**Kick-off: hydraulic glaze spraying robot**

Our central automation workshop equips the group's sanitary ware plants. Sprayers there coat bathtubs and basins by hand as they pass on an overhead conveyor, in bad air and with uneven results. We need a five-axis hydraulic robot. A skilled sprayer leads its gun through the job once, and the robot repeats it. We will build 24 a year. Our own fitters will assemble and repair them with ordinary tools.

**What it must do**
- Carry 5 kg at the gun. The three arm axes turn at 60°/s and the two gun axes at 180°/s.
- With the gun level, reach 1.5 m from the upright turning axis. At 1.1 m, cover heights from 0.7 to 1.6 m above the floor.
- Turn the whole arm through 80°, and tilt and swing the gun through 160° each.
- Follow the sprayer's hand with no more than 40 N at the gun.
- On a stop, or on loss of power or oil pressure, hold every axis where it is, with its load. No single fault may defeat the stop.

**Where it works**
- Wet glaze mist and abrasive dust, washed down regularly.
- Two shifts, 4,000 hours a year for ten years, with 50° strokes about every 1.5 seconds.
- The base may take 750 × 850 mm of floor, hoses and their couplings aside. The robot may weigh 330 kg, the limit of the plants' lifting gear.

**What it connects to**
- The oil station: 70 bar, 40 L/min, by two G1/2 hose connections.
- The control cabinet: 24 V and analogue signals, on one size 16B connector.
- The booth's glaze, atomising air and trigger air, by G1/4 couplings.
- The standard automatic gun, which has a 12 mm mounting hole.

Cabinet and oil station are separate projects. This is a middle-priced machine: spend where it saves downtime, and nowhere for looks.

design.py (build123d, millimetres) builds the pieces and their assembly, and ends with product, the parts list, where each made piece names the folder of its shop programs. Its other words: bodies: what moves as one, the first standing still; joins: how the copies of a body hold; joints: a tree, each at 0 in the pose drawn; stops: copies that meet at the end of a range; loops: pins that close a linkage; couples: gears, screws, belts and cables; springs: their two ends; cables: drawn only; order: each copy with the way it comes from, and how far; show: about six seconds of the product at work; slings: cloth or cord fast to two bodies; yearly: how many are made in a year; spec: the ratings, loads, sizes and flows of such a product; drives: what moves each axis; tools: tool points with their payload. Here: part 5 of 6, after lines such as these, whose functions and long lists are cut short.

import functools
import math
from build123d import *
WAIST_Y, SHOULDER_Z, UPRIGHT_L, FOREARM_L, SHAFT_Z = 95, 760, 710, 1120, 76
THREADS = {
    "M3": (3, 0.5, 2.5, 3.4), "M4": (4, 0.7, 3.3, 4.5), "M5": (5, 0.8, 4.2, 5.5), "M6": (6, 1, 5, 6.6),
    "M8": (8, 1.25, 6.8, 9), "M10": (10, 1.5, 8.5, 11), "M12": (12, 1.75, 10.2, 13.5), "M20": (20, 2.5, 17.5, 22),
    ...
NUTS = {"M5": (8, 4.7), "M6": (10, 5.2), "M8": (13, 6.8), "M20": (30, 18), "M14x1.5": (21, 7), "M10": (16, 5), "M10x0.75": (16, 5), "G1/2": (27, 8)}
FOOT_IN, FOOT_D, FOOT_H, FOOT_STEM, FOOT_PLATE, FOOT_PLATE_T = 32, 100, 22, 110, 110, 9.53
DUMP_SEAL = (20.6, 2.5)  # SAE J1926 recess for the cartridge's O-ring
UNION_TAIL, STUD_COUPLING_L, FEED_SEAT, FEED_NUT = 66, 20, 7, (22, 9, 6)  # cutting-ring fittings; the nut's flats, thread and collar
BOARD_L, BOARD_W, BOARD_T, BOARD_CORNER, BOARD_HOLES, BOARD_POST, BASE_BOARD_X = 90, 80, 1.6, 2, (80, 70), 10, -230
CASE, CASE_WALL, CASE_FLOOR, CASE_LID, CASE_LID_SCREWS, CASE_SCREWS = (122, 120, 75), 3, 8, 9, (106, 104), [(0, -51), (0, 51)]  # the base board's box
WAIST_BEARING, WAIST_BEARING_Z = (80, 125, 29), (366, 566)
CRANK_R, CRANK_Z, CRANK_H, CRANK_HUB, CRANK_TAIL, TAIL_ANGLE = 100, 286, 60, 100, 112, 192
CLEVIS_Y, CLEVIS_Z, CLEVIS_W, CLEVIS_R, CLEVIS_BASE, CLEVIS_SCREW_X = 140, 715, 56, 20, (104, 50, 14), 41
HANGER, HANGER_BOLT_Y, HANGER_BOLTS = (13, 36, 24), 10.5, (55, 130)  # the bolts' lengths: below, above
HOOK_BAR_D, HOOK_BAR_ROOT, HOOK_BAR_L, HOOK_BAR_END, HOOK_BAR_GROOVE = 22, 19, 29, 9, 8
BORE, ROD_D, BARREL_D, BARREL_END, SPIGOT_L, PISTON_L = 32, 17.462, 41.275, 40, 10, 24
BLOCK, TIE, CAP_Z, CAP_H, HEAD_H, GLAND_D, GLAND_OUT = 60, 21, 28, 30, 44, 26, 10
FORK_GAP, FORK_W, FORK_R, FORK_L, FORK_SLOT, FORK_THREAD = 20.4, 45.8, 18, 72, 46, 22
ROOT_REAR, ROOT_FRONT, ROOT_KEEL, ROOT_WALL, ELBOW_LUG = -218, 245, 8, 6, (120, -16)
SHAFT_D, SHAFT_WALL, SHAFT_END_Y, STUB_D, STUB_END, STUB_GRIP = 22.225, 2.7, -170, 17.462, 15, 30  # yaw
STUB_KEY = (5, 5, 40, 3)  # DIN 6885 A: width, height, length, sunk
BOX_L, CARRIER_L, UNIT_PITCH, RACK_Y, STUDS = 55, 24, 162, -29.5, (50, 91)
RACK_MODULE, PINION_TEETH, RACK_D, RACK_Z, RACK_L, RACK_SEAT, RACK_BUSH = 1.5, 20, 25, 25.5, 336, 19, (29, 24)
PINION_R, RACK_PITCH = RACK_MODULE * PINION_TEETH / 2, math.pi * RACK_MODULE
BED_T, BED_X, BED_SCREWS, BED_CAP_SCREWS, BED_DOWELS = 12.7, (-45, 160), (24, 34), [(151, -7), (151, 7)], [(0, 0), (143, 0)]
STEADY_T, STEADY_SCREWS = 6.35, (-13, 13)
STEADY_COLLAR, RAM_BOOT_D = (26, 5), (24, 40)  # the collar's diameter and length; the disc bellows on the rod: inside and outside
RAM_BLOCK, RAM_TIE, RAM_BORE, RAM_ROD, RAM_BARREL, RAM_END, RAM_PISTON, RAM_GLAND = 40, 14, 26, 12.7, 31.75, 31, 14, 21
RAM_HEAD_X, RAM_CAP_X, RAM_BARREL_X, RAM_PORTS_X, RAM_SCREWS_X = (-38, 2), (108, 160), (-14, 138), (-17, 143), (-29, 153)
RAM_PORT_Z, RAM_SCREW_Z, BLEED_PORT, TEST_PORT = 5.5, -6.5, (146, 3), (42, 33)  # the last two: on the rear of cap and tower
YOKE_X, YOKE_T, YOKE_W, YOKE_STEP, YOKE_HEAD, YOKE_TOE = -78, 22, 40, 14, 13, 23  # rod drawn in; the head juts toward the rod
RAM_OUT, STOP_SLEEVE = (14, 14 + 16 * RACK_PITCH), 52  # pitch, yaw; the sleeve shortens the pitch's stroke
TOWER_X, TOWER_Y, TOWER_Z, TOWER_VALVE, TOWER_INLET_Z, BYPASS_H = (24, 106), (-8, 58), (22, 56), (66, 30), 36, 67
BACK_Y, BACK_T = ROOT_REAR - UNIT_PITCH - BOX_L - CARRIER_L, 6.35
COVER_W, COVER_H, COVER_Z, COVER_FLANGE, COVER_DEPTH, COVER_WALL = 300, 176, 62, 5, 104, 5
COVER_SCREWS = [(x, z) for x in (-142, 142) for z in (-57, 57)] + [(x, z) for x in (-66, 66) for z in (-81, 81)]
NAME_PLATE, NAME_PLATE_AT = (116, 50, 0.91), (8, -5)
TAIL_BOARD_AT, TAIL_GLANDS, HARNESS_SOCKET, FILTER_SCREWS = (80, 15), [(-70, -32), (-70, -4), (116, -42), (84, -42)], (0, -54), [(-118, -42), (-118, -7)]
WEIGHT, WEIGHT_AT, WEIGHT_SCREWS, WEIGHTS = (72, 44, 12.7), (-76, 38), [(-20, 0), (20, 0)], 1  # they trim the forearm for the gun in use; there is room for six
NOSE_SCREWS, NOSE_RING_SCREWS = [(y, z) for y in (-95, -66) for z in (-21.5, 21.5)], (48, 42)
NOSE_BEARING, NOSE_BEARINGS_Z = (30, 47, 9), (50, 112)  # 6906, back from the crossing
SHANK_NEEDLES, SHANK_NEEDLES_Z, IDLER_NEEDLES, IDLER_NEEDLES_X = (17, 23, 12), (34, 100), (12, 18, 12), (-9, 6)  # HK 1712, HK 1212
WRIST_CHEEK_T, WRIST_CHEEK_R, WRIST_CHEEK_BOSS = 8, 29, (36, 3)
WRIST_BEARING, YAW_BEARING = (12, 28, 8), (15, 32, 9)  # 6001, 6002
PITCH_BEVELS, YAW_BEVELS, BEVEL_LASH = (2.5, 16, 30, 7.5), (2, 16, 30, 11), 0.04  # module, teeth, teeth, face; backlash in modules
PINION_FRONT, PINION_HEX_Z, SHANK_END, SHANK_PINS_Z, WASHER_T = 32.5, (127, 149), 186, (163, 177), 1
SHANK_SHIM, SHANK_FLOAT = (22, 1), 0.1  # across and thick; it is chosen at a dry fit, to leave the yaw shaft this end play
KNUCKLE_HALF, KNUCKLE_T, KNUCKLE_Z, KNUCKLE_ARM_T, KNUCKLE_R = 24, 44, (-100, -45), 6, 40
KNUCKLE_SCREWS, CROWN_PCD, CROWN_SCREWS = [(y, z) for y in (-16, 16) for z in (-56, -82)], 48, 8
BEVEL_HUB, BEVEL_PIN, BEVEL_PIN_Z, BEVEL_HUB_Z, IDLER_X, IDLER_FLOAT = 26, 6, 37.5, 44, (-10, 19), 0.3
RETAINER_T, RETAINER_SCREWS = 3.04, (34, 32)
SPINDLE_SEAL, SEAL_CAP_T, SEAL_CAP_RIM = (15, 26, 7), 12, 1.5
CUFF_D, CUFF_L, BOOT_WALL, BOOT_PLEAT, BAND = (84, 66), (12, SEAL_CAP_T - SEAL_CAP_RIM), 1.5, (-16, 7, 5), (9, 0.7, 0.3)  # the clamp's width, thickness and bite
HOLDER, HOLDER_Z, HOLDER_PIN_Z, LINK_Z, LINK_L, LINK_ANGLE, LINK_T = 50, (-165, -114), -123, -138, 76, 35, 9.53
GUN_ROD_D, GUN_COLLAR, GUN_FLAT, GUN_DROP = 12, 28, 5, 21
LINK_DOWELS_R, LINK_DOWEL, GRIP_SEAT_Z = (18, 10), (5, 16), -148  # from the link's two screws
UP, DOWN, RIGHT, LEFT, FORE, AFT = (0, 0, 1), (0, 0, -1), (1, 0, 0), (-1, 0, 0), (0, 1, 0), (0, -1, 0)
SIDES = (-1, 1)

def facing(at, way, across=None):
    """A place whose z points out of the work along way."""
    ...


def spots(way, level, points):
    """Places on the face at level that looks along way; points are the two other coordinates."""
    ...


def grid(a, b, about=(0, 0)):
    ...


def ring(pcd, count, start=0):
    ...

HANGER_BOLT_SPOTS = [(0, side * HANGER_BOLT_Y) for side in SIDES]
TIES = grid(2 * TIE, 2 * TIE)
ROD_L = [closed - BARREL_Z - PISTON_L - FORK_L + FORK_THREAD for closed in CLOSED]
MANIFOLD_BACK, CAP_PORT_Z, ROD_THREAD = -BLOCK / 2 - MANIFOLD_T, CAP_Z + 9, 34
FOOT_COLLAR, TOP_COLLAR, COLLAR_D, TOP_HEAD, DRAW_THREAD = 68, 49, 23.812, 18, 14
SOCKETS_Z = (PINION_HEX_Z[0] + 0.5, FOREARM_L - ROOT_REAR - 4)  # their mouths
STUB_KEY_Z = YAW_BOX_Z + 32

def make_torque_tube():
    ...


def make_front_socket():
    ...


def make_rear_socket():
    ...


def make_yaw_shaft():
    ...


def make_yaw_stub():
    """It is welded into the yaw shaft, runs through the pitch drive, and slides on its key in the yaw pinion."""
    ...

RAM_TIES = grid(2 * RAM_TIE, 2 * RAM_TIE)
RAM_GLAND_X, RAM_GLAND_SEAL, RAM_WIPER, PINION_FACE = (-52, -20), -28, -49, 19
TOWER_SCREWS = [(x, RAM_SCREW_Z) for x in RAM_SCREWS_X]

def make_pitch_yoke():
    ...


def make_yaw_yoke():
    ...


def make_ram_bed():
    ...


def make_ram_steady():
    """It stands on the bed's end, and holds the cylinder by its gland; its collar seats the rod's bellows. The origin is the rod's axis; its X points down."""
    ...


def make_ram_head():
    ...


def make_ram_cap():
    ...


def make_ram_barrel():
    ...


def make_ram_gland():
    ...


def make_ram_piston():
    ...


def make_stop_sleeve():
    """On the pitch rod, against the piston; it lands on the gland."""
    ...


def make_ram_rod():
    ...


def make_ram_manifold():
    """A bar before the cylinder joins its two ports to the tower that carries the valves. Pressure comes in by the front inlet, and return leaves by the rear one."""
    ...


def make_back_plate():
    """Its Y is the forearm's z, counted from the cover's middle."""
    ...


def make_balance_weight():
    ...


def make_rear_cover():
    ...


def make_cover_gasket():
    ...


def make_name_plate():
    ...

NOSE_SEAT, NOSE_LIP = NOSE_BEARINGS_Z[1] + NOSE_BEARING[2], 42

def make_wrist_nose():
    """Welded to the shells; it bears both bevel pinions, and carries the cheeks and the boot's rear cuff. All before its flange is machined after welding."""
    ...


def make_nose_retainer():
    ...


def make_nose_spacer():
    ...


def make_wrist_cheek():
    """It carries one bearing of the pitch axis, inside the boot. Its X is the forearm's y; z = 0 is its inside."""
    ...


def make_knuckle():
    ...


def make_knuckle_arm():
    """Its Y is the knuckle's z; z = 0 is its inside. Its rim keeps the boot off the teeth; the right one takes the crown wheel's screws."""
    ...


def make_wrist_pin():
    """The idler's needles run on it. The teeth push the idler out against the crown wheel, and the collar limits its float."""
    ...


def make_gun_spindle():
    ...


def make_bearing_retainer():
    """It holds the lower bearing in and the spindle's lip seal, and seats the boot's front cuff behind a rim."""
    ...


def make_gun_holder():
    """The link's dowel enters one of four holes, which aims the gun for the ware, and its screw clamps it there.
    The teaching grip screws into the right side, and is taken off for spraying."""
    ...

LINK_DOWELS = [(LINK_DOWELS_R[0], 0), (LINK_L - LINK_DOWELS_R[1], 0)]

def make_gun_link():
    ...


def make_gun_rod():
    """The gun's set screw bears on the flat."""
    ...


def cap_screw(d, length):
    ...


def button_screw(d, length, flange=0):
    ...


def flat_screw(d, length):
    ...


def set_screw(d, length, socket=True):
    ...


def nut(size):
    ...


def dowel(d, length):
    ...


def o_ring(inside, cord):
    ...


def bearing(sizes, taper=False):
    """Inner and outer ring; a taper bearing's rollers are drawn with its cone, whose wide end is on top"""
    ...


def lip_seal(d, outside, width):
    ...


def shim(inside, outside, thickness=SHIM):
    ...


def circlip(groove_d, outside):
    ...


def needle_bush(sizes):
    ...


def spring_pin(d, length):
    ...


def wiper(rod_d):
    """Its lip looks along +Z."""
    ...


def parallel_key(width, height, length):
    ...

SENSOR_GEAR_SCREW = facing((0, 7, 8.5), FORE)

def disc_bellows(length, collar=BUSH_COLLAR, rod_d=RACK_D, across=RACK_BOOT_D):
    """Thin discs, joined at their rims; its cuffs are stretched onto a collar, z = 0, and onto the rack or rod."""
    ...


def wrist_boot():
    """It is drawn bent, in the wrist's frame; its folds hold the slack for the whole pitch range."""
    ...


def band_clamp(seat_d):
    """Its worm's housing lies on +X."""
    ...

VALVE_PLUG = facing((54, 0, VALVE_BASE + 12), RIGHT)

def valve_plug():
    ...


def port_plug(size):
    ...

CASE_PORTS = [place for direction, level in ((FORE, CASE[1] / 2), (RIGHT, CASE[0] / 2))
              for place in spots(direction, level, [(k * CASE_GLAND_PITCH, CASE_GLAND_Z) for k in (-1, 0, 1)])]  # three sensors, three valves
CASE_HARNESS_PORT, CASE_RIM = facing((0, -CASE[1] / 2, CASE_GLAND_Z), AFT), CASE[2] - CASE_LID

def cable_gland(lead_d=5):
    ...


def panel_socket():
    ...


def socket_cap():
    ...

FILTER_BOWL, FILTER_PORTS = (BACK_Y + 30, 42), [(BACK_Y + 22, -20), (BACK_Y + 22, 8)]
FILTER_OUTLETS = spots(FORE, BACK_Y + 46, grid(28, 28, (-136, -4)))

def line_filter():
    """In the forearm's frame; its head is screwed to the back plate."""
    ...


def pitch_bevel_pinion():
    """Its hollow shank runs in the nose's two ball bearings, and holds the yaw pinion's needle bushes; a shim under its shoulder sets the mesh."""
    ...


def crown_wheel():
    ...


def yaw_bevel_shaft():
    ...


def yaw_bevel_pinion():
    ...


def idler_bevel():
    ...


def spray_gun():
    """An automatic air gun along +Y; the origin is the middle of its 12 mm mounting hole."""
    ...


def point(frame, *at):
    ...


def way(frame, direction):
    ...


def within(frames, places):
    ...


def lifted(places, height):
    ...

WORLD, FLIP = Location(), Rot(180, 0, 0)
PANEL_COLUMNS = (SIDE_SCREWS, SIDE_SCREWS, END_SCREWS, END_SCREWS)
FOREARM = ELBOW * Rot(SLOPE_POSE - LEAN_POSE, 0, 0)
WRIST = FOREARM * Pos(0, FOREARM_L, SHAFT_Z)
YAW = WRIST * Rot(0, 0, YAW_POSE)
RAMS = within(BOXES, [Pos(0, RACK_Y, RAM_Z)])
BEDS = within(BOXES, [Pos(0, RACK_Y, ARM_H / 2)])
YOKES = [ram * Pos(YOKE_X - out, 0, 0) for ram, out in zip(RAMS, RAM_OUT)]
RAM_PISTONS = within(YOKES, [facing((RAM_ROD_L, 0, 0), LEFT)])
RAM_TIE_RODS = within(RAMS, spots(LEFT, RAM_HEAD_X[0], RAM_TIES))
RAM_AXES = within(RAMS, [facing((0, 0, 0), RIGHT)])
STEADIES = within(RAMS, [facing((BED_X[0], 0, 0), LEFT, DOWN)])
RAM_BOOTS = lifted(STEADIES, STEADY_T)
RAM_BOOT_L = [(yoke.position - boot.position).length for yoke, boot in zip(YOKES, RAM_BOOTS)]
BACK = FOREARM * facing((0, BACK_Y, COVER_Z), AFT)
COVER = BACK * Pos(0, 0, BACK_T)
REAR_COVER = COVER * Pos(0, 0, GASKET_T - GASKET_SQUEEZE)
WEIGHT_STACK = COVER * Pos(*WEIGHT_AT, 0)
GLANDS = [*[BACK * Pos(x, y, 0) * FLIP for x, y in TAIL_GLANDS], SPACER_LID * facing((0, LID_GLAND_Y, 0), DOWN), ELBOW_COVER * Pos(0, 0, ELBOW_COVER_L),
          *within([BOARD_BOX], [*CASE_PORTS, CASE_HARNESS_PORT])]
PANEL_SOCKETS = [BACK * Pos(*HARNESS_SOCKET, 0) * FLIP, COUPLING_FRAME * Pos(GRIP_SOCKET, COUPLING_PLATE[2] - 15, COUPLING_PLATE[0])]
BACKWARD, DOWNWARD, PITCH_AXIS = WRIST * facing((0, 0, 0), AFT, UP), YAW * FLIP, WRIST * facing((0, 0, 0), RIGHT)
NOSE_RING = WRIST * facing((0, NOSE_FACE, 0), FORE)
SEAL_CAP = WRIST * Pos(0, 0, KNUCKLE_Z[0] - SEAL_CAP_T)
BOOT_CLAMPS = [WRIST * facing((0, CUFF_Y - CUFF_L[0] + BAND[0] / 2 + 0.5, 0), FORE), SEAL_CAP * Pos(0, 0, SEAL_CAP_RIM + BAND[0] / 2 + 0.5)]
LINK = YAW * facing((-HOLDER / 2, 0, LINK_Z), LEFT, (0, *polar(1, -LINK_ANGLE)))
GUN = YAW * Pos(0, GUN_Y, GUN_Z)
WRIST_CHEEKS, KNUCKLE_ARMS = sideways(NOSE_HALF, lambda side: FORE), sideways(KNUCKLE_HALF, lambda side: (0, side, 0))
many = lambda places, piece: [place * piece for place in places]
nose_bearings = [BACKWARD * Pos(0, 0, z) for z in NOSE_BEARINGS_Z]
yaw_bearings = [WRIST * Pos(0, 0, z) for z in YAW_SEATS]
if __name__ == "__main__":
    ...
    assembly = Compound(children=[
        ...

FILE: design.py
        RAM_BOOTS[0] * disc_bellows(RAM_BOOT_L[0], STEADY_COLLAR, RAM_ROD, RAM_BOOT_D),  # Pitch rod bellows-1
        RAM_BOOTS[1] * disc_bellows(RAM_BOOT_L[1], STEADY_COLLAR, RAM_ROD, RAM_BOOT_D),  # Yaw rod bellows-1
        YOKES[0] * make_pitch_yoke(),  # Pitch yoke-1
        YOKES[1] * make_yaw_yoke(),  # Yaw yoke-1
        *many(within(YOKES, [facing((6.5 - YOKE_STEP - YOKE_T, 0, 0), LEFT)]), cap_screw(6, 40)),  # Yoke screw
        *many(BEDS, make_ram_bed()),  # Ram bed
        *many(within(BEDS, spots(UP, BED_T - 6.5, grid(*BED_SCREWS))), cap_screw(6, 16)),  # Bed screw
        *many(within(BEDS, spots(DOWN, 0, BED_CAP_SCREWS)), cap_screw(6, 20)),  # Ram screw
        *many(within(BEDS, [Pos(*at, z) for at, z in zip(BED_DOWELS, (-8, BED_T - 10))]), dowel(6, 16)),  # Bed dowel
        *many(STEADIES, make_ram_steady()),  # Ram steady
        *many(within(STEADIES, spots(UP, STEADY_T, [((RAM_BLOCK + BED_T) / 2, y) for y in STEADY_SCREWS])), button_screw(5, 16)),  # Steady screw
        *many(RAMS, make_ram_cap()),  # Ram cap
        *many(RAMS, make_ram_head()),  # Ram head
        *many(lifted(RAM_AXES, RAM_BARREL_X[0]), make_ram_barrel()),  # Ram barrel
        *many(within(RAM_AXES, [Pos(0, 0, RAM_BARREL_X[0] + 5), Pos(0, 0, RAM_BARREL_X[1] - 5)]), o_ring(28.3, 1.5)),  # Ram barrel ring
        *many(RAM_AXES, make_ram_gland()),  # Ram gland
        *many(lifted(RAM_AXES, RAM_GLAND_SEAL), o_ring(18.3, 1.5)),  # Ram gland ring
        *many(lifted(RAM_AXES, sum(RAM_GLAND_X) / 2), o_ring(12.3, 2)),  # Ram rod ring
        *many([axis * Pos(0, 0, RAM_WIPER) * FLIP for axis in RAM_AXES], wiper(RAM_ROD)),  # Ram wiper
        *many(lifted(RAM_TIE_RODS, 6), set_screw(5, 163, False)),  # Ram tie rod
        *many(RAM_TIE_RODS, nut("M5")),  # Ram tie nut
        *many(RAM_PISTONS, make_ram_piston()),  # Ram piston
        *many(lifted(RAM_PISTONS, -RAM_PISTON / 2), o_ring(22.3, 2)),  # Ram piston ring
        *many(RAM_PISTONS, make_ram_rod()),  # Ram rod
        RAM_PISTONS[0] * make_stop_sleeve(),  # Stop sleeve-1
        *many(within(RAMS, spots(FORE, RAM_BLOCK / 2 - 0.6, [(x, RAM_PORT_Z) for x in RAM_PORTS_X])), o_ring(6, 1.5)),  # Ram port ring
        *many(RAMS, make_ram_manifold()),  # Ram manifold
        *many(within(RAMS, spots(FORE, TOWER_Y[1] - 4.5, TOWER_SCREWS)), cap_screw(4, 40)),  # Ram manifold screw
        *many(within(RAMS, spots(AFT, -RAM_BLOCK / 2, [BLEED_PORT]) + spots(AFT, TOWER_Y[0], [TEST_PORT])), port_plug("G1/8")),  # Test plug
        BACK * make_back_plate(),  # Back plate-1
        *many(GLANDS[:-1], cable_gland()),  # Cable gland
        *many(PANEL_SOCKETS, panel_socket()),  # Panel socket
        PANEL_SOCKETS[0] * Pos(0, 0, 4) * valve_plug(),  # Harness plug-1
        PANEL_SOCKETS[1] * Pos(0, 0, 4) * socket_cap(),  # Socket cap-1
        *many([WEIGHT_STACK * Pos(0, 0, k * WEIGHT[2]) for k in range(WEIGHTS)], make_balance_weight()),  # Balance weight
        *many(within([WEIGHT_STACK], spots(UP, WEIGHTS * WEIGHT[2], WEIGHT_SCREWS)), cap_screw(8, 20)),  # Weight screw
        FOREARM * line_filter(),  # Line filter-1
        *many(within([COVER], spots(UP, 0, FILTER_SCREWS)), cap_screw(6, 16)),  # Filter screw
        COVER * make_cover_gasket(),  # Cover gasket-1
        REAR_COVER * make_rear_cover(),  # Rear cover-1
        *many(within([REAR_COVER], spots(UP, COVER_FLANGE, COVER_SCREWS)), button_screw(5, 12)),  # Cover screw
        REAR_COVER * Pos(*NAME_PLATE_AT, COVER_DEPTH) * make_name_plate(),  # Name plate-1

        WRIST * make_wrist_nose(),  # Wrist nose-1
        WRIST * wrist_boot(),  # Wrist boot-1
        BOOT_CLAMPS[0] * band_clamp(CUFF_D[0]),  # Rear boot clamp-1
        BOOT_CLAMPS[1] * band_clamp(CUFF_D[1]),  # Front boot clamp-1
        NOSE_RING * make_nose_retainer(),  # Nose retainer-1
        *many(nose_bearings, bearing(NOSE_BEARING)[1]),  # Nose outer ring
        *many(nose_bearings, bearing(NOSE_BEARING)[0]),  # Nose inner ring
        nose_bearings[0] * FLIP * shim(NOSE_BEARING[0], 35),  # Nose shim-1
        nose_bearings[0] * Pos(0, 0, NOSE_BEARING[2]) * make_nose_spacer(),  # Nose spacer-1
        BACKWARD * Pos(0, 0, NOSE_SEAT) * circlip(NOSE_BEARING[0] - 1.4, 35),  # Nose clip-1
        BACKWARD * pitch_bevel_pinion(),  # Pitch bevel pinion-1
        BACKWARD * Pos(0, 0, SOCKETS_Z[0]) * make_front_socket(),  # Front socket-1
        BACKWARD * make_torque_tube(),  # Torque tube-1
        BACKWARD * Pos(0, 0, SOCKETS_Z[1]) * FLIP * make_rear_socket(),  # Rear socket-1
        *many([BACKWARD * Pos(0, 0, z) for z in SHANK_NEEDLES_Z], needle_bush(SHANK_NEEDLES)),  # Shank needle bush
        BACKWARD * Pos(0, 0, PINION_FRONT - WASHER_T) * shim(SHANK_NEEDLES[0], BEVEL_HUB, WASHER_T),  # Shank washer-1
        BACKWARD * yaw_bevel_shaft(),  # Yaw bevel shaft-1
        BACKWARD * Pos(0, 0, PINION_HEX_Z[1] + SHANK_FLOAT) * shim(SHANK_NEEDLES[0], *SHANK_SHIM),  # Shank shim-1
        BACKWARD * make_yaw_shaft(),  # Yaw shaft-1
        *many(within([BACKWARD], spots(FORE, -11, [(0, z) for z in SHANK_PINS_Z])), spring_pin(BEVEL_PIN, 22)),  # Shaft pin
        BACKWARD * make_yaw_stub(),  # Yaw stub-1
        BACKWARD * Pos(STUB_END / 2 - STUB_KEY[3], 0, STUB_KEY_Z) * parallel_key(*STUB_KEY[:3]),  # Stub key-1
        DOWNWARD * yaw_bevel_pinion(),  # Yaw bevel pinion-1
        DOWNWARD * facing((-12, 0, BEVEL_PIN_Z), RIGHT) * dowel(BEVEL_PIN, 24),  # Bevel pin-1
        PITCH_AXIS * crown_wheel(),  # Crown wheel-1
        *many(within(KNUCKLE_ARMS[1:], spots(UP, KNUCKLE_ARM_T, ring(CROWN_PCD, CROWN_SCREWS))), flat_screw(4, 10)),  # Crown screw
        PITCH_AXIS * idler_bevel(),  # Idler bevel-1
        *many([PITCH_AXIS * Pos(0, 0, x) for x in IDLER_NEEDLES_X], needle_bush(IDLER_NEEDLES)),  # Idler needle bush

        *many([PITCH_AXIS * Pos(0, 0, x) for x in (IDLER_X[0] - IDLER_FLOAT - WASHER_T, IDLER_X[1])], shim(IDLER_NEEDLES[0], BEVEL_HUB, WASHER_T)),  # Idler washer
        PITCH_AXIS * make_wrist_pin(),  # Wrist pin-1
        WRIST * make_knuckle(),  # Knuckle-1
        *many(KNUCKLE_ARMS, make_knuckle_arm()),  # Knuckle arm
        *many(within(KNUCKLE_ARMS, spots(UP, KNUCKLE_ARM_T, KNUCKLE_SCREWS)), flat_screw(4, 14)),  # Knuckle screw
        *many(WRIST_CHEEKS, make_wrist_cheek()),  # Wrist cheek
        *many(within(WRIST_CHEEKS, spots(UP, WRIST_CHEEK_T, NOSE_SCREWS)), flat_screw(5, 16)),  # Wrist cheek screw
        *many(WRIST_CHEEKS, bearing(WRIST_BEARING)[1]),  # Wrist outer ring
        *many(WRIST_CHEEKS, bearing(WRIST_BEARING)[0]),  # Wrist inner ring
        *many(yaw_bearings, bearing(YAW_BEARING)[1]),  # Yaw outer ring
        *many(yaw_bearings, bearing(YAW_BEARING)[0]),  # Yaw inner ring
        YAW * make_gun_spindle(),  # Gun spindle-1
        SEAL_CAP * make_bearing_retainer(),  # Bearing retainer-1
        SEAL_CAP * Pos(0, 0, SEAL_CAP_RIM) * lip_seal(*SPINDLE_SEAL),  # Spindle seal-1
        *many(within([SEAL_CAP], spots(DOWN, 0, grid(*RETAINER_SCREWS))), flat_screw(3, 20)),  # Long retainer screw
        *many(within([NOSE_RING], spots(UP, RETAINER_T, grid(*NOSE_RING_SCREWS))), flat_screw(3, 8)),  # Retainer screw
        YAW * make_gun_holder(),  # Gun holder-1
        YAW * facing((-15, 0, HOLDER_PIN_Z), RIGHT) * dowel(BEVEL_PIN, 30),  # Holder pin-1
        LINK * make_gun_link(),  # Gun link-1
        *many(within([LINK], spots(DOWN, LINK_T, LINK_DOWELS)), dowel(*LINK_DOWEL)),  # Link dowel
        *many(within([LINK], spots(UP, LINK_T, [(0, 0), (LINK_L, 0)])), cap_screw(8, 20)),  # Link screw
        GUN * facing((-HOLDER / 2, 0, 0), RIGHT) * make_gun_rod(),  # Gun rod-1
        GUN * spray_gun(),  # Spray gun-1
        GUN * Pos(0, 0, GUN_FLAT + 8) * set_screw(6, 8),  # Gun screw-1
    ])


# ---------------------------------------------------------------- product

CREAM, DARK, BLACK, BRIGHT = "#ece2b6 paint", "#33312a paint", "blackened steel", "steel"
MILD, FREE_CUTTING, C45, SHAFT_STEEL = "mild steel S235", "free-cutting steel 11SMnPb30", "steel C45", "hardened shaft steel"
ALLOY, CAST_ALLOY, SHEET_STEEL, GEAR_STEEL = "aluminium 6061-T6", "aluminium A356", "steel DC01", "case-hardening steel 16MnCr5"


def made(material, finish, names):
    return {name: {"folder": name.lower().replace(" ", "_"), "material": material, "finish": finish} for name in names.split(", ")}


def standard(finish, names):
    return {name: {"bought": size, "finish": finish} for name, size in names.items()}


def unit(name, material, finish, grams, *threads):
    return {"bought": name, "material": material, "finish": finish, "grams": grams, **({"threads": list(threads)} if threads else {})}


def thread(size, start, end, place=WORLD, male=True):
    d, pitch, _, _ = THREADS[size]
    return {"male": male, "d": d, "pitch": pitch, "from": xyz(point(place, 0, 0, start)), "to": xyz(point(place, 0, 0, end))}


def tapped(size, start, end, place=WORLD):
    return thread(size, start, end, place, male=False)


def xyz(vector):
    return [round(v, 5) for v in vector]


def of(name, first=1, last=None):
    """The copies of a piece, from first to last."""
    return [f"{name}-{k}" for k in range(first, (last or first) + 1)]


def each(names, first=1, last=None):
    return [copy for name in names.split(", ") for copy in of(name, first, last)]


def rings(name, bought, grams, inner="inner ring", outer="outer ring"):
    return {f"{name} {part}": unit(bought, "bearing steel 100Cr6", BRIGHT, share * grams) for part, share in ((inner, 0.5), (outer, 0.5))}


GEARED_SENSOR = "contactless magnetic servo potentiometer, absolute over three turns, on ball bearings, 200 million turns, 10 V 12 mA, IP65, with lead"
pieces = {
    **made(MILD, CREAM, "Rear plinth, Front plinth, Side plinth, Foot plate, Post, Panel rail, Deck, Shelf, Anchor lug, Blank plate, Hose plate, Connection plate, "
           "Guard strip, Foot clevis, Fork, Buffer block, Balance weight"),
    **made(SHEET_STEEL, CREAM, "Side panel, End panel"),
    **made(SHEET_STEEL, "zinc steel", "Waist sensor bracket, Sensor disc, Nose retainer"),
    **made(MILD, "zinc steel", "Inlet pipe, Bearing retainer"),
    **made("cast iron", CREAM, "Bearing housing, Turntable, Left cheek, Right cheek"),
    **made(CAST_ALLOY, CREAM, "Upright, Rear cover"),
    **made(CAST_ALLOY, DARK, "Forearm root"),
    **made("aluminium 5052-H32", DARK, "Forearm shell"),
    **made("aluminium 5052-H32", CREAM, "Sensor cover, Back plate, Spacer lid, Table cap"),
    **made("aluminium 5052-H32", "#3a362c paint", "Name plate, Side plate"),
    **made(ALLOY, DARK, "Wrist nose, Coupling plate, Wrist cheek, Gun link"),
    **made(ALLOY, CREAM, "Shoulder cap, Sensor housing, Elbow cap, Elbow sensor housing, Elbow sensor cover, Pitch gear box, Yaw gear box, Sensor carrier, Tail spacer, "
           "Spring bracket, Distributor, Cylinder head"),
    **made(ALLOY, "aluminium", "Inlet block, Left manifold, Right manifold, Ram manifold, Ram bed, Ram steady, Ram head, Ram cap, Sensor mount, Knuckle, Knuckle arm, Gun holder"),
    **made(C45, BRIGHT, "Spindle, Crank, Waist gear, Shoulder shaft, Elbow shaft, Clevis pin"),
    **made(C45, "zinc steel", "Cylinder cap, Waist cap"),
    **made(C45, DARK, "Pitch yoke"),
    **made(C45, CREAM, "Yaw yoke"),
    **made("alloy steel 42CrMo4", BRIGHT, "Pitch pinion, Yaw pinion, Rack"),
    **made("stainless steel 420", BRIGHT, "Gun spindle"),
    **made("bearing steel 100Cr6", BRIGHT, "Wrist pin"),
    **made("stainless steel 303", BRIGHT, "Gun rod"),
    **made(C45, BLACK, "Foot pin, Top pin, Draw screw"),
    **made("structural steel S355", "zinc steel", "Short barrel, Barrel, Ram barrel"),
    **made("structural steel S355", BRIGHT, "Torque tube, Front socket, Rear socket, Yaw shaft, Yaw stub"),
    **made(SHAFT_STEEL, "chrome", "Waist rod, Shoulder rod, Elbow rod, Ram rod, Guide rod"),
    **made(FREE_CUTTING, BRIGHT, "Shoulder spacer, Elbow spacer, Nose spacer, Pinion collar, Drive gear, Stop sleeve"),
    **made(FREE_CUTTING, "zinc steel", "Short pipe, Transfer pipe"),
    **made(FREE_CUTTING, CREAM, "Foot"),
    **made(FREE_CUTTING, BLACK, "Spring adjuster, Spring saddle"),
    **made(MILD, BLACK, "Guide tube, Spring hanger, Spring post"),
    **made("phosphor bronze", "bronze", "Gland, Ram gland, Piston, Ram piston, Rack bush"),
    **made("spring steel", "black paint", "Balance spring"),
    **made("rubber NBR", "black rubber", "Stop pad, Table gasket, Cover gasket"),
    **made("acetal (POM)", "white plastic", "Eye washer"),
    **made("FR4", "green", "Sensor board"),
    **standard(BLACK, {
        "Hood screw": "ISO4762 M4x10", "Inlet screw": "ISO4762 M6x55", "Board screw": "ISO4762 M3x6", "Housing screw": "ISO10642 M10x30",
        "Crank screw": "ISO4762 M10x60", "Buffer screw": "ISO4762 M10x80", "Waist gear screw": "ISO4026 M5x8", "Bracket screw": "ISO4762 M5x10", "Sensor gear screw": "ISO4026 M3x4",
        "Table screw": "ISO4762 M10x30", "Cheek screw": "ISO4762 M10x35", "Guard screw": "ISO4762 M8x16", "Clevis screw": "ISO4762 M10x30",
        "Shoulder cap screw": "ISO4762 M6x20", "Sensor housing screw": "ISO4762 M6x60", "Disc screw": "ISO4762 M4x10", "Sensor cover screw": "ISO7380 M4x6",
        "Column screw": "ISO7380 M6x10", "Elbow cap screw": "ISO4762 M5x16", "Adjuster nut": "ISO4032 M6", "Manifold screw": "ISO4762 M6x55",
        "Valve screw": "ISO4762 M4x55", "Wrist valve screw": "ISO4762 M4x100", "Distributor screw": "ISO4762 M6x60", "Pin clip": "DIN6799 12",
        "Shaft screw": "ISO4026 M5x5", "Yoke screw": "ISO4762 M6x40", "Bed screw": "ISO4762 M6x16", "Ram screw": "ISO4762 M6x20",
        "Ram manifold screw": "ISO4762 M4x40", "Filter screw": "ISO4762 M6x16", "Cover screw": "ISO7380 M5x12", "Weight screw": "ISO4762 M8x20",
        "Elbow cover screw": "ISO4762 M4x45", "Clip screw": "ISO7380 M5x20", "Mount screw": "ISO4762 M3x8", "Lid screw": "ISO4762 M4x12",
        "Box lid screw": "ISO4762 M4x16", "Box screw": "ISO4762 M5x16", "Table cap screw": "ISO7380 M5x16", "Bush screw": "ISO4762 M4x16", "Long retainer screw": "ISO10642 M3x20",
        "Crown screw": "ISO10642 M4x10", "Knuckle screw": "ISO10642 M4x14", "Wrist cheek screw": "ISO10642 M5x16", "Retainer screw": "ISO10642 M3x8",
        "Link screw": "ISO4762 M8x20", "Gun screw": "ISO4026 M6x8", "Steady screw": "ISO7380 M5x16",
        "Saddle bolt": f"ISO4017 M6x{HANGER_BOLTS[0]}", "Adjuster bolt": f"ISO4017 M6x{HANGER_BOLTS[1]}",
        "Spring bracket screw": "ISO4762 M8x16", "Spring post screw": "ISO4762 M8x20", "Spring pin nut": "ISO4035 M10"}),
    **standard("zinc steel", {
        "Foot stem": "ROD M20x110", "Foot nut": "ISO4032 M20", "Plate screw": "ISO7380 M5x12", "Potentiometer nut": "ISO4035 M10x0.75",
        "Short tie rod": "ROD M8x230", "Tie rod": "ROD M8x270", "Tie nut": "ISO4032 M8", "Fork nut": "ISO4035 M14x1.5", "Stud": "ROD M8x272", "Stud nut": "ISO4032 M8",
        "Ram tie rod": "ROD M5x163", "Ram tie nut": "ISO4032 M5"}),
    **standard(BRIGHT, {
        "Cheek dowel": "ISO2338 8x24", "Buffer dowel": "ISO2338 8x24", "Bed dowel": "ISO2338 6x16", "Stack dowel": "ISO2338 5x16", "Link dowel": "ISO2338 5x16",
        "Pinion inner ring": "BEARING 6005", "Pinion outer ring": "BEARING 6005", "Wrist inner ring": "BEARING 6001", "Wrist outer ring": "BEARING 6001",
        "Yaw inner ring": "BEARING 6002", "Yaw outer ring": "BEARING 6002"}),
    **standard("black rubber", {
        "Barrel ring": "ORING 36.5x2", "Pipe ring": "ORING 11.3x1.5", "Port ring": "ORING 8x2", "Gland ring": "ORING 23.3x1.5", "Ram gland ring": "ORING 18.3x1.5",
        "Ram barrel ring": "ORING 28.3x1.5", "Ram port ring": "ORING 6x1.5"}),
    **{name: unit(f"{kind} seal, O-ring {size} with a PTFE glide cap, 210 bar", "rubber NBR", "black rubber", 1)
       for name, kind, size in (("Rod ring", "rod", "17 x 2.5"), ("Piston ring", "piston", "27.5 x 2.5"), ("Ram rod ring", "rod", "12.3 x 2"), ("Ram piston ring", "piston", "22.3 x 2"))},
    "Rod wiper": unit("rod wiper seal for 11/16 inch rod", "rubber NBR", "black rubber", 1),
    "Ram wiper": unit("rod wiper seal for 1/2 inch rod", "rubber NBR", "black rubber", 1),
    **rings("Waist", "taper roller bearing 32016", 1270, "cone", "cup"),
    **rings("Shoulder", "taper roller bearing 32007", 220, "cone", "cup"),
    **rings("Elbow", "sealed ball bearing 6006", 116),
    **rings("Nose", "sealed ball bearing 6906", 44),
    **rings("Eye", "spherical plain bearing GE 16 LO, 16 x 28 x 16", 34),
    "Shank needle bush": unit("drawn cup needle bearing HK 1712", "bearing steel 100Cr6", BRIGHT, 12),
    "Idler needle bush": unit("drawn cup needle bearing HK 1212", "bearing steel 100Cr6", BRIGHT, 9),
    "Shank washer": unit("hardened thrust washer 17 x 26 x 1", "bearing steel 100Cr6", BRIGHT, 2),
    "Shank shim": unit("shim ring 17 x 22 x 1, chosen from 0.3 to 1.7 in steps of 0.1", "spring steel", BRIGHT, 1),
    "Idler washer": unit("hardened thrust washer AS 1226, 12 x 26 x 1", "bearing steel 100Cr6", BRIGHT, 3),
    "Nose shim": unit("shim ring 30 x 35 x 0.5", "steel", BRIGHT, 1),
    "Nose clip": {**unit("circlip DIN 471 30 x 1.5", "spring steel", BLACK, 3), "flexible": True},
    "Hub pin": unit("spring pin ISO 8752 8 x 60", "spring steel", BLACK, 14),
    "Shaft pin": unit("spring pin ISO 8752 6 x 22", "spring steel", BLACK, 3),
    **{name: unit(f"hardened dowel pin ISO 8734 {BEVEL_PIN} x {length}", "bearing steel 100Cr6", BRIGHT, grams) for name, length, grams in (("Bevel pin", 24, 5.3), ("Holder pin", 30, 6.6))},
    "Shoulder shim": unit("shim ring DIN 988 50 x 62 x 0.5", "steel", BRIGHT, 4),
    "Elbow shim": unit("shim ring DIN 988 45 x 55 x 0.5", "steel", BRIGHT, 3),
    "Panel screw": unit("flanged button head screw M8 x 10", "steel", "#a8904c paint", 12, thread("M8", 0, -10)),
    "Socket": unit("40-pole connector insert 10 A, size 16B", "PC", "grey plastic", 110),
    "Hood": unit("connector housing and hood, size 16B", "aluminium", CREAM, 330),
    "Supply union": unit("bulkhead coupling G1/2, for 19 mm hose outside and a cutting ring inside", "steel", CREAM, 640, thread("G1/2", 0, -16), thread("M18x1.5", 12 - UNION_TAIL, -UNION_TAIL)),
    "Stud coupling": unit("straight cutting-ring stud coupling G3/8 with sealing ring, 250 bar", "steel", "zinc steel", 45, thread("G3/8", 0, -11), thread("M18x1.5", 8, STUD_COUPLING_L)),
    "Pipe nut": unit("union nut M18 x 1.5 with cutting ring for 1/2 inch pipe", "steel", "zinc steel", 25, tapped("M18x1.5", 0, -FEED_NUT[1])),
    "Arm union": unit("bulkhead hose union G1/2 for 10 mm hose", "steel", "zinc steel", 240, thread("G1/2", 0, -16)),
    "Union nut": unit("bulkhead lock nut G1/2", "steel", "zinc steel", 18, tapped("G1/2", 0, NUTS["G1/2"][1])),
    "Hose end": unit("swaged hose end G1/4 for 10 mm hose", "steel", "zinc steel", 110, thread("G1/4", 0, -10)),
    "Small hose end": unit("swaged hose end G1/4 for 6 mm hose", "steel", "zinc steel", 45, thread("G1/4", 0, -10)),
    "Wrist hose end": unit("swaged hose end G1/8 for 4 mm hose", "steel", "zinc steel", 22, thread("G1/8", 0, -8)),
    "Gun line coupling": unit("bulkhead quick coupling G1/4", "brass", "brass", 55, thread("G1/4", 0, -8)),
    "Banjo": unit("banjo fitting G1/8 with hexagon banjo bolt and sealing rings", "steel", "zinc steel", 40, thread("G1/8", 0, -8)),
    "Twin banjo": unit("twin banjo fitting G1/8 with hexagon banjo bolt and sealing rings", "steel", "zinc steel", 55, thread("G1/8", 0, -8)),
    "Small plug": unit("sealing plug G1/8", "steel", "zinc steel", 4, thread("G1/8", 0, -7)),
    "Test plug": unit("sealing plug G1/8", "brass", "brass", 4, thread("G1/8", 0, -7)),
    "Large plug": unit("sealing plug G1/4", "steel", "brass", 7, thread("G1/4", 0, -7)),
    "Dump valve": unit("hydraulic oil solenoid cartridge valve SAE-08, normally open, 24 V 20 W with suppressor, 210 bar, with its seals", "steel", BLACK, 320, thread("3/4-16", -DUMP_SEAL[1], -11)),
    "Pressure switch": unit("oil pressure switch G1/8, opens above 10 bar, 24 V 1 A, 210 bar, IP67, with lead and sealing ring", "steel", "zinc steel", 70, thread("G1/8", 0, -8)),
    "Servo valve": unit("flow control servo valve ISO 10372 size 02, 19 l/min, 10 V 20 mA, 210 bar, with its port seals and locating pin", "aluminium", "aluminium", 400, thread("M14x1.5", 1, 9, VALVE_PLUG)),
    **{name: unit("load-holding sandwich valve size 02 for hydraulic oil, 210 bar: a spring-closed, pilot-opened lock valve in each work port, cross-port relief, "
                  "and a normally closed float bypass from both A and B to T with a 24 V 6 W solenoid; with its port seals and locating pin", "aluminium", "aluminium", grams)
       for name, grams in (("Bypass valve", 300), ("Wrist bypass valve", 900))},
    "Valve plug": unit("keyed 4-pole circular plug with coupling nut", "brass", "brass", 45, tapped("M14x1.5", 1, 10)),
    "Socket cap": unit("screw-on protective cap for a circular socket, M14 x 1.5", "brass", "brass", 12, tapped("M14x1.5", 0, 10)),
    "Harness plug": unit("keyed 19-pole circular plug with coupling nut", "brass", "brass", 45, tapped("M14x1.5", 1, 10)),
    "Panel socket": unit("keyed 19-pole circular panel socket M16, IP67", "brass", "brass", 25, thread("M16x1.5", 0, -8), thread("M14x1.5", 4, 13)),
    "Cable gland": unit("split cable gland M16 x 1.5, for leads with their plugs on", "PA6", "black plastic", 9, thread("M16x1.5", 0, -8)),
    "Harness gland": unit("cable gland M16 x 1.5 for 8 mm cable, IP68", "PA6", "black plastic", 8, thread("M16x1.5", 0, -8)),
    "Waist gland": unit("split cable gland M32 x 1.5 with a five-hole sealing insert and sealing ring, IP66", "PA6", "black plastic", 24, thread("M32x1.5", 0, -7)),
    "Board box": unit("die-cast aluminium box 122 x 120 x 75, IP66, tapped for seven glands", "aluminium", "grey paint", 480,
                      *[tapped("M3", 0, -6, p) for p in spots(UP, CASE_FLOOR, grid(*BOARD_HOLES))], *[tapped("M5", 0, -12, p) for p in spots(DOWN, 0, CASE_SCREWS)],
                      *[tapped("M4", 0, -10, p) for p in spots(UP, CASE_RIM, grid(*CASE_LID_SCREWS))], *[tapped("M16x1.5", 0, -CASE_WALL, p) for p in (*CASE_PORTS, CASE_HARNESS_PORT)]),
    "Box lid": unit("lid of the die-cast box, with its gasket, IP66", "aluminium", "grey paint", 150),
    "Cable clip": unit("cable clip with tie and M5 insert", "PA6", "black plastic", 5, tapped("M5", 0, 9)),
    "Strap": {**unit("cable tie 8 x 450", "PA6", "black plastic", 6), "flexible": True},
    "Grease nipple": unit("grease nipple DIN 71412 A M6", "steel", "zinc steel", 3, thread("M6", 0, -5.5)),
    "Line filter": unit("pressure filter 10 micron with return passage, G1/8, 210 bar", "aluminium", "aluminium", 760,
                        *[tapped("M6", 0, -12, p) for p in spots(AFT, BACK_Y, [(x, COVER_Z + z) for x, z in FILTER_SCREWS])],
                        *[tapped("G1/8", 0, -9, p) for p in spots(RIGHT, FILTER_SCREWS[0][0] + 10, FILTER_PORTS) + FILTER_OUTLETS]),
    "Board post": unit("hexagon spacer M3 x 10, male and female", "brass", "brass", 2, thread("M3", 0, -4.5), tapped("M3", BOARD_POST, BOARD_POST - 7)),
    "Waist seal": unit("lip seal 100 x 125 x 12", "rubber NBR", "black rubber", 70),
    "Shoulder seal": unit("lip seal 45 x 62 x 8", "rubber NBR", "black rubber", 15),
    "Spindle seal": unit("lip seal 15 x 26 x 7 with dust lip", "rubber NBR", "black rubber", 4),
    "Spindle nut": unit("shaft nut KM16, M80 x 2", "steel", BRIGHT, 400, tapped("M80x2", 0, 15)),
    "Key": unit("parallel key DIN 6885 A 20 x 12 x 56", C45, BRIGHT, 97),
    "Stub key": unit("parallel key DIN 6885 A 5 x 5 x 40", C45, BRIGHT, 8),
    "Rack key": unit("parallel key DIN 6885 A 5 x 5 x 14", C45, BRIGHT, 3),
    "Buffer": unit("rubber stop buffer 40 x 16, 90 Shore A, with M8 stud", "rubber NBR", "black rubber", 45, thread("M8", 0, -10)),
    "Sensor gear": unit("spring-loaded anti-backlash spur gear, module 1, 24 teeth", "brass C360", "brass", 28, tapped("M3", 0, -4, SENSOR_GEAR_SCREW)),
    "Potentiometer": unit(GEARED_SENSOR, "steel", "#2a4a86 plastic", 24, thread("M10x0.75", 0, 10)),
    "Potentiometer shaft": unit(GEARED_SENSOR, "stainless steel 303", BRIGHT, 7),
    "Arm potentiometer": unit("single-turn conductive plastic potentiometer 5 kohm 1 W with lead", "steel", "#2a4a86 plastic", 20, thread("M10x0.75", 0, 10)),
    "Arm potentiometer shaft": unit("single-turn conductive plastic potentiometer 5 kohm 1 W with lead", "stainless steel 303", BRIGHT, 7),
    "Coupling": unit("helical beam clamp coupling 6 to 6", "aluminium", "aluminium", 16),
    "Upper spring pin": unit("shoulder screw ISO 7379 12 x 16, M10", "steel", BLACK, 38, thread("M10", -16, -32)),
    "Lower spring pin": unit("shoulder screw ISO 7379 12 x 20, M10", "steel", BLACK, 42, thread("M10", -20, -36)),
    "Eye bush": unit("sintered bronze bush 16 x 20 x 20", "sintered bronze", "bronze", 16),
    "Grommet": unit("split sleeve grommet 4 x 12", "rubber NBR", "black rubber", 1),
    "Bellows": unit("rod bellows 26 to 18, 64 across", "rubber CR", "black rubber", 90),
    "Elbow bellows": unit("rod bellows 26 to 18, 44 across", "rubber CR", "black rubber", 90),
    **{f"{hand} {name} bellows": unit("disc bellows 33 to 25, 50 across, 14 folds, 24 to 190 long", "rubber CR", "black rubber", 35) for name in ("pitch", "yaw") for hand in ("Left", "Right")},
    **{f"{name} rod bellows": unit("disc bellows 26 to 13, 40 across, 14 folds, 24 to 170 long", "rubber CR", "black rubber", 20) for name in ("Pitch", "Yaw")},
    "Wrist boot": unit("pleated bellows boot of neoprene-proofed cloth, with a spring-wire ring in each fold and elastic cuffs 84 and 66, 300 long when drawn out", "fabric", "#2b2a26 rubber", 110),
    **{f"{end} boot clamp": {**unit(f"stainless worm-drive hose clip DIN 3017, {sizes}, 9 wide", "stainless steel 304", BLACK, grams), "flexible": True}
       for end, sizes, grams in (("Rear", "70 to 90", 26), ("Front", "60 to 80", 24))},
    "Knob": unit("round clamping knob 62 with M10 insert", "bakelite", "black plastic", 75, tapped("M10", 0, 21)),
    "Knurled nut": unit("knurled nut M10, 36 across", "steel", BLACK, 60, tapped("M10", 0, 12)),
    "Pitch bevel pinion": unit("bevel pinion with hollow shank, module 2.5, 16 teeth, case-hardened and ground", GEAR_STEEL, BRIGHT, 290),
    "Crown wheel": unit("bevel gear, module 2.5, 30 teeth, case-hardened", GEAR_STEEL, BRIGHT, 160, *[tapped("M4", 0, -4, p) for p in spots(UP, KNUCKLE_HALF, ring(CROWN_PCD, CROWN_SCREWS))]),
    "Yaw bevel shaft": unit("bevel pinion with shank, module 2, 16 teeth, case-hardened and ground", GEAR_STEEL, BRIGHT, 305),
    "Yaw bevel pinion": unit("bevel gear, module 2, 16 teeth, case-hardened", GEAR_STEEL, BRIGHT, 60),
    "Idler bevel": unit("bevel gear, module 2, 30 teeth, case-hardened", GEAR_STEEL, BRIGHT, 160),
    "Spray gun": unit("automatic air spray gun for enamel, 3 bar", "aluminium", "chrome", 1150, tapped("M6", 13, 6)),
}
for name, threads in {
    "Piston": [tapped("M12", 0, -PISTON_L)], "Ram piston": [tapped("M8", 0, -RAM_PISTON)], "Ram rod": [thread("M8", 2 - RAM_PISTON, -2.65)],
    "Spindle": [thread("M80x2", CRANK_Z + CRANK_H, WAIST_BEARING_Z[0] + 2)], "Rack": [thread("M10", -YOKE_T - 18, -RACK_SEAT - 3.15)],
    **{name: [thread("M10", *ends), thread("M10", collar + 3.15, collar + 18)]
       for name, ends, collar in (("Foot pin", (-CLEVIS_W - 12, -CLEVIS_W - 3.15), FOOT_COLLAR), ("Draw screw", (-DRAW_THREAD, -3.15), TOP_COLLAR))},
    "Top pin": [tapped("M10", 0, -DRAW_THREAD - 3)],
    "Fork": [tapped("M14x1.5", -FORK_L, -FORK_SLOT)], "Foot plate": [tapped("M20", 0, FOOT_PLATE_T, Pos(*[FOOT_PLATE / 2 - FOOT_IN] * 2))], "Foot": [tapped("M20", 0, FOOT_H)],
    "Forearm root": [tapped("M8", 0, -15, p) for p in spots(AFT, ROOT_REAR, grid(*STUDS, (0, SHAFT_Z)))],
    **dict.fromkeys(("Cylinder cap", "Waist cap"), [tapped("M8", 0, -CAP_H, p) for p in spots(UP, CAP_Z + CAP_H, TIES)]),
    **dict.fromkeys(("Spring saddle", "Spring adjuster"), [tapped("M6", 0, -HOOK_BAR_D, p) for p in spots(LEFT, -HOOK_BAR_D / 2, HANGER_BOLT_SPOTS)]),
    "Ram cap": [tapped("M5", 0, -14, p) for p in spots(LEFT, RAM_CAP_X[0], RAM_TIES)],
    **{f"{joint} rod": [thread("M12", 2 - PISTON_L, -4), thread("M14x1.5", length - ROD_THREAD, length)] for joint, length in zip(("Waist", "Shoulder", "Elbow"), ROD_L)},
}.items():
    pieces[name]["threads"] = threads

MAIN, RAM_NAMES, HANDS = ("waist", "shoulder", "elbow"), ("pitch", "yaw"), ("left", "right")
BARRELS, PIPE_COPIES, MANIFOLDS = ["Short barrel-1", "Barrel-1", "Barrel-2"], ["Short pipe-1", "Transfer pipe-1", "Transfer pipe-2"], ["Left manifold-1", "Right manifold-1", "Left manifold-2"]
TIE_RODS, ROD_COPIES = [of("Short tie rod", 1, 4), of("Tie rod", 1, 4), of("Tie rod", 5, 8)], each("Waist rod, Shoulder rod, Elbow rod")
YOKE_COPIES, BOX_COPIES = each("Pitch yoke, Yaw yoke"), each("Pitch gear box, Yaw gear box")
CAP_COPIES, RACK_BOOT_COPIES = of("Waist cap") + of("Cylinder cap", 1, 2), each("Left pitch bellows, Right pitch bellows, Left yaw bellows, Right yaw bellows")
RAM_BOOT_COPIES = each("Pitch rod bellows, Yaw rod bellows")


def share(names, count, k, skip=0):
    """The k-th set of count copies of each piece."""
    return each(names, skip + count * k + 1, skip + count * (k + 1))


def barrel_body(k):
    return ([CAP_COPIES[k], BARRELS[k], PIPE_COPIES[k], MANIFOLDS[k], *TIE_RODS[k]] + (of("Eye bush", k) if k else of("Eye outer ring"))
            + share("Barrel ring, Rod ring, Pipe ring, Manifold screw", 2, k) + share("Banjo", 2, k, 2) + share("Valve screw, Tie nut", 4, k)
            + each("Cylinder head, Gland, Gland ring, Rod wiper, Port ring, Bypass valve, Servo valve, Valve plug, Small plug, Large plug", k + 1))


bodies = {
    "base": ["Deck-1"],
    "table": each("Turntable, Spindle, Spindle nut, Key, Crank, Waist gear, Waist gear screw, Left cheek, Right cheek, Shoulder cap, Sensor housing, Sensor disc, Grommet, Sensor cover")
    + each("Waist cone, Crank screw, Guard strip, Foot clevis, Shoulder cup, Shoulder seal, Shoulder shim, Spring post, Lower spring pin, Spring pin nut, Foot pin, Knob, Knurled nut", 1, 2)
    + each("Table screw, Cheek screw", 1, 8)
    + each("Cheek dowel, Guard screw, Clevis screw, Stop pad, Shoulder cap screw, Sensor housing screw, Spring post screw", 1, 4) + each("Disc screw, Sensor cover screw", 1, 3)
    + of("Arm potentiometer") + of("Potentiometer nut", 2) + of("Small plug", 10)
    + each("Table cap, Table gasket, Waist gland") + of("Table cap screw", 1, 4) + of("Eye outer ring", 2),
    "upright": each("Upright, Shoulder shaft, Hub pin, Elbow cap, Elbow sensor housing, Elbow sensor cover, Coupling, Arm potentiometer shaft")
    + each("Shoulder cone, Shoulder spacer, Column screw, Elbow outer ring, Elbow shim, Elbow cover screw, Cable clip, Clip screw, Spring bracket, Upper spring pin", 1, 2)
    + of("Spring bracket screw", 1, 4) + of("Elbow cap screw", 1, 8) + of("Arm potentiometer", 2) + of("Potentiometer nut", 3) + of("Eye bush", 3)
    + of("Stop pad", 5, 6) + of("Small plug", 11, 12) + of("Cable gland", 6),
    "forearm": each("Forearm root, Side plate, Strap, Coupling plate, Elbow shaft, Pitch gear box, Yaw gear box, Tail spacer, Spacer lid, Back plate, Harness plug, Socket cap, Line filter, Rear cover, "
                    "Cover gasket, Name plate, Wrist nose, Nose retainer, Wrist boot, Rear boot clamp") + RACK_BOOT_COPIES + RAM_BOOT_COPIES
    + each("Forearm shell, Elbow inner ring, Elbow spacer, Sensor carrier, Sensor mount, Lid screw, Ram bed, Ram steady, Ram cap, Ram head, Ram barrel, Ram gland, Ram gland ring, "
           "Ram rod ring, Ram wiper, Ram manifold, Wrist bypass valve, Filter screw, Panel socket, Weight screw, Nose outer ring, Wrist cheek, Wrist outer ring, Grease nipple", 1, 2)
    + each("Stud, Stud nut, Pinion outer ring, Rack bush, Bush screw, Retainer screw, Mount screw, Bed dowel, Steady screw, Ram screw, Ram barrel ring, Ram port ring, Ram manifold screw, Test plug", 1, 4)
    + each("Bed screw, Ram tie rod, Ram tie nut, Wrist valve screw, Cover screw, Wrist cheek screw", 1, 8) + of("Gun line coupling", 1, 3) + of("Cable gland", 1, 5)
    + each("Hub pin, Coupling, Sensor board, Arm potentiometer shaft", 2) + of("Potentiometer", 2, 3) + of("Eye bush", 4) + each("Board post, Board screw", 5, 8)
    + each("Potentiometer nut, Servo valve, Valve plug", 4, 5) + each("Small plug, Large plug", 4, 7) + of("Banjo", 9, 10) + of("Wrist hose end", 1, 8)
    + of("Stack dowel", 1, 10) + of("Balance weight", 1, WEIGHTS),
    "knuckle": each("Knuckle, Crown wheel, Wrist pin, Bearing retainer, Spindle seal, Front boot clamp") + each("Knuckle arm, Wrist inner ring, Yaw outer ring, Idler washer", 1, 2)
    + of("Long retainer screw", 1, 4) + each("Knuckle screw, Crown screw", 1, 8),
    "gun": each("Gun spindle, Yaw bevel pinion, Bevel pin, Gun holder, Holder pin, Gun link, Gun rod, Spray gun, Gun screw") + each("Yaw inner ring, Link screw, Link dowel", 1, 2),
    "idler": of("Idler bevel") + of("Idler needle bush", 1, 2),
    "pitch shaft": each("Torque tube, Front socket, Rear socket, Pitch pinion, Drive gear, Pitch bevel pinion, Nose shim, Nose spacer, Nose clip")
    + each("Pinion inner ring, Pinion collar, Nose inner ring, Shank needle bush, Shaft screw", 1, 2),
    "yaw shaft": each("Yaw shaft, Yaw bevel shaft, Shank washer, Shank shim, Yaw stub, Stub key") + of("Shaft pin", 1, 2),
    "yaw pinion": of("Yaw pinion") + of("Drive gear", 2) + each("Pinion inner ring, Pinion collar, Shaft screw", 3, 4),
    **{f"{name} barrel": barrel_body(k) for k, name in enumerate(MAIN)},
    **{f"{name} rod": [ROD_COPIES[k]] + each("Piston, Piston ring, Fork nut, Fork", k + 1) for k, name in enumerate(MAIN)},
    **{f"{name} rack": each("Rack, Rack key, Yoke screw, Ram piston, Ram piston ring, Ram rod", k + 1) + [YOKE_COPIES[k]] + of("Knob", k + 4) for k, name in enumerate(RAM_NAMES)},
    **{f"{name} sensor": each("Potentiometer shaft, Sensor gear, Sensor gear screw", k + 1) for k, name in enumerate(("waist", *RAM_NAMES))},
    **{f"{name} spring foot": each("Spring hanger, Spring saddle, Guide rod, Balance spring", k + 1) + share("Saddle bolt, Adjuster nut", 2, k) for k, name in enumerate(HANDS)},
    **{f"{name} spring head": of("Spring hanger", k + 3) + each("Spring adjuster, Guide tube", k + 1) + share("Adjuster bolt", 2, k) + share("Adjuster nut", 2, k, 4)
       for k, name in enumerate(HANDS)},
}
bodies["shoulder barrel"] += each("Distributor, Bellows") + each("Distributor screw, Twin banjo, Small hose end", 1, 2) + of("Hose end", 3, 4)
bodies["elbow barrel"] += of("Elbow bellows")
bodies["pitch rack"] += of("Stop sleeve")
bodies["waist rod"] += each("Clevis pin, Pin clip, Eye inner ring", 2) + of("Eye washer", 3, 4)
bodies["shoulder rod"] += each("Top pin, Draw screw") + of("Knob", 3)
bodies["elbow rod"] += each("Clevis pin, Pin clip", 3)


def joined(kind, firsts, seconds):
    """Each first with its second; a single second goes with all."""
    return [[a, b, kind] for a, b in zip(firsts, seconds * len(firsts) if len(seconds) == 1 else seconds)]


def twice(copies):
    return [copy for copy in copies for _ in SIDES]


PLINTHS = ["Side plinth-1", "Side plinth-2", "Rear plinth-1", "Front plinth-1"]
CORNER_SIDES = [PLINTHS[1], PLINTHS[0], PLINTHS[0], PLINTHS[1]]
RAIL_PLINTHS = [name for name, xs in zip(PLINTHS, PANEL_COLUMNS) for _ in xs]
CHEEKS, PINION_COPIES = each("Left cheek, Right cheek"), each("Pitch pinion, Yaw pinion")
joins = (
    joined("weld", PLINTHS[:2], PLINTHS[2:3]) + joined("weld", PLINTHS[:2], PLINTHS[3:]) + joined("weld", PLINTHS[:2], of("Shelf"))
    + joined("weld", of("Foot plate", 1, 4), CORNER_SIDES) + joined("weld", of("Post", 1, 4), CORNER_SIDES) + joined("weld", of("Panel rail", 1, 10), RAIL_PLINTHS)
    + joined("weld", of("Post", 1, 4) + of("Panel rail", 1, 10), of("Deck")) + joined("weld", of("Anchor lug", 1, 2), of("Post", 3))
    + joined("weld", of("Forearm shell", 1, 2), of("Forearm root")) + joined("weld", of("Forearm shell", 1, 2), of("Wrist nose"))
    + joined("weld", of("Forearm shell") + of("Coupling plate"), of("Forearm shell", 2))
    + joined("weld", each("Front socket, Rear socket"), of("Torque tube")) + joined("weld", of("Yaw stub"), of("Yaw shaft"))
    + joined("press", of("Waist cup", 1, 2) + of("Waist seal"), of("Bearing housing")) + joined("press", of("Waist cone", 1, 2), of("Spindle"))
    + joined("press", of("Shoulder cup", 1, 2), CHEEKS) + joined("press", of("Shoulder seal", 1, 2), CHEEKS) + joined("press", of("Shoulder cone", 1, 2), of("Shoulder shaft"))
    + joined("press", of("Cheek dowel", 1, 4), of("Turntable")) + joined("press", of("Elbow outer ring", 1, 2), of("Upright"))
    + joined("press", of("Elbow inner ring", 1, 2), of("Elbow shaft")) + joined("press", of("Hub pin", 1, 2), each("Shoulder shaft, Elbow shaft"))
    + joined("press", of("Rack", 1, 2), YOKE_COPIES) + joined("press", of("Bed dowel", 1, 4)[::2], BOX_COPIES) + joined("press", of("Bed dowel", 1, 4)[1::2], of("Ram cap", 1, 2))
    + joined("press", of("Eye bush", 1, 4), of("Cylinder cap", 1, 2) + each("Upright, Forearm root")) + joined("press", of("Eye outer ring", 1, 2), each("Waist cap, Crank"))
    + joined("press", of("Gland", 1, 3), of("Cylinder head", 1, 3)) + joined("press", of("Ram gland", 1, 2), of("Ram head", 1, 2))
    + joined("press", of("Pinion outer ring", 1, 4), twice(BOX_COPIES)) + joined("press", of("Pinion inner ring", 1, 4), twice(PINION_COPIES))
    + joined("press", of("Spindle seal"), of("Bearing retainer")) + joined("press", of("Grommet"), of("Sensor housing"))
    + joined("press", of("Stack dowel", 1, 10), twice(twice(BOX_COPIES) + of("Tail spacer"))) + joined("press", of("Buffer dowel", 1, 2), of("Buffer block", 1, 2))
    + joined("press", of("Nose outer ring", 1, 2), of("Wrist nose")) + joined("press", each("Nose inner ring, Shank needle bush", 1, 2), of("Pitch bevel pinion"))
    + joined("press", of("Idler needle bush", 1, 2), of("Idler bevel")) + joined("press", of("Shaft pin", 1, 2), of("Yaw shaft")) + joined("press", of("Link dowel", 1, 2), of("Gun link"))
    + joined("press", of("Wrist outer ring", 1, 2), of("Wrist cheek", 1, 2)) + joined("press", of("Wrist inner ring", 1, 2) + of("Knuckle arm", 1, 2), of("Wrist pin"))
    + joined("press", of("Yaw outer ring", 1, 2), of("Knuckle")) + joined("press", of("Yaw inner ring", 1, 2), of("Gun spindle"))
    + joined("press", of("Bevel pin"), of("Gun spindle")) + joined("press", of("Holder pin"), of("Gun holder"))
    + joined("clamp", of("Coupling", 1, 2), of("Arm potentiometer shaft", 1, 2)) + joined("clamp", of("Coupling", 1, 2), each("Shoulder shaft, Elbow shaft"))
    + joined("clamp", of("Crank"), of("Spindle")) + joined("clamp", each("Rear boot clamp, Front boot clamp"), each("Wrist boot, Bearing retainer")) + joined("tie", of("Strap"), of("Forearm root"))
    + joined("glue", of("Stop pad", 1, 4), of("Turntable")) + joined("glue", of("Stop pad", 5, 6), of("Upright")) + joined("glue", each("Name plate, Side plate"), each("Rear cover, Forearm shell"))
    # Anaerobic adhesive: these seats and threads are set in the strong grade, and the other fixed screws and plugs in the medium one.
    + joined("glue", each("Guide rod, Guide tube", 1, 2), each("Spring saddle, Spring adjuster", 1, 2)) + joined("glue", each("Stop sleeve, Spindle nut"), each("Ram rod, Spindle"))
    + joined("glue", each("Front socket, Yaw shaft"), each("Pitch bevel pinion, Yaw bevel shaft")) + joined("glue", of("Rack bush", 1, 4), twice(BOX_COPIES))
    + joined("glue", of("Piston", 1, 3), ROD_COPIES) + joined("glue", of("Ram piston", 1, 2), of("Ram rod", 1, 2)) + joined("glue", of("Foot stem", 1, 4), of("Foot", 1, 4))
)


def joint(name, on, moves, frame, axis, span=None, kind="hinge"):
    return {"name": name, "type": kind, "on": on, "moves": moves, "at": xyz(frame.position), "axis": xyz(way(frame, axis)), **({"range": span} if span else {})}


def about(middle, swing):
    return [middle - swing, middle + swing]


def loop(first, second, frame):
    return {"between": [first, second], "at": xyz(frame.position), "axis": xyz(way(frame, RIGHT))}


def couple(follows, drive, ratio, between):
    return {"follows": follows, "drive": drive, "ratio": ratio, "between": between}


PITCH_RATIO, YAW_RATIO = PITCH_BEVELS[2] / PITCH_BEVELS[1], YAW_BEVELS[2] / YAW_BEVELS[1]
RACK_FEED, RAM_STROKES = math.radians(PINION_R), [RAM_BARREL_X[1] - RAM_PISTON - stop for stop in (RAM_GLAND_X[1] + STOP_SLEEVE, RAM_BARREL_X[0])]
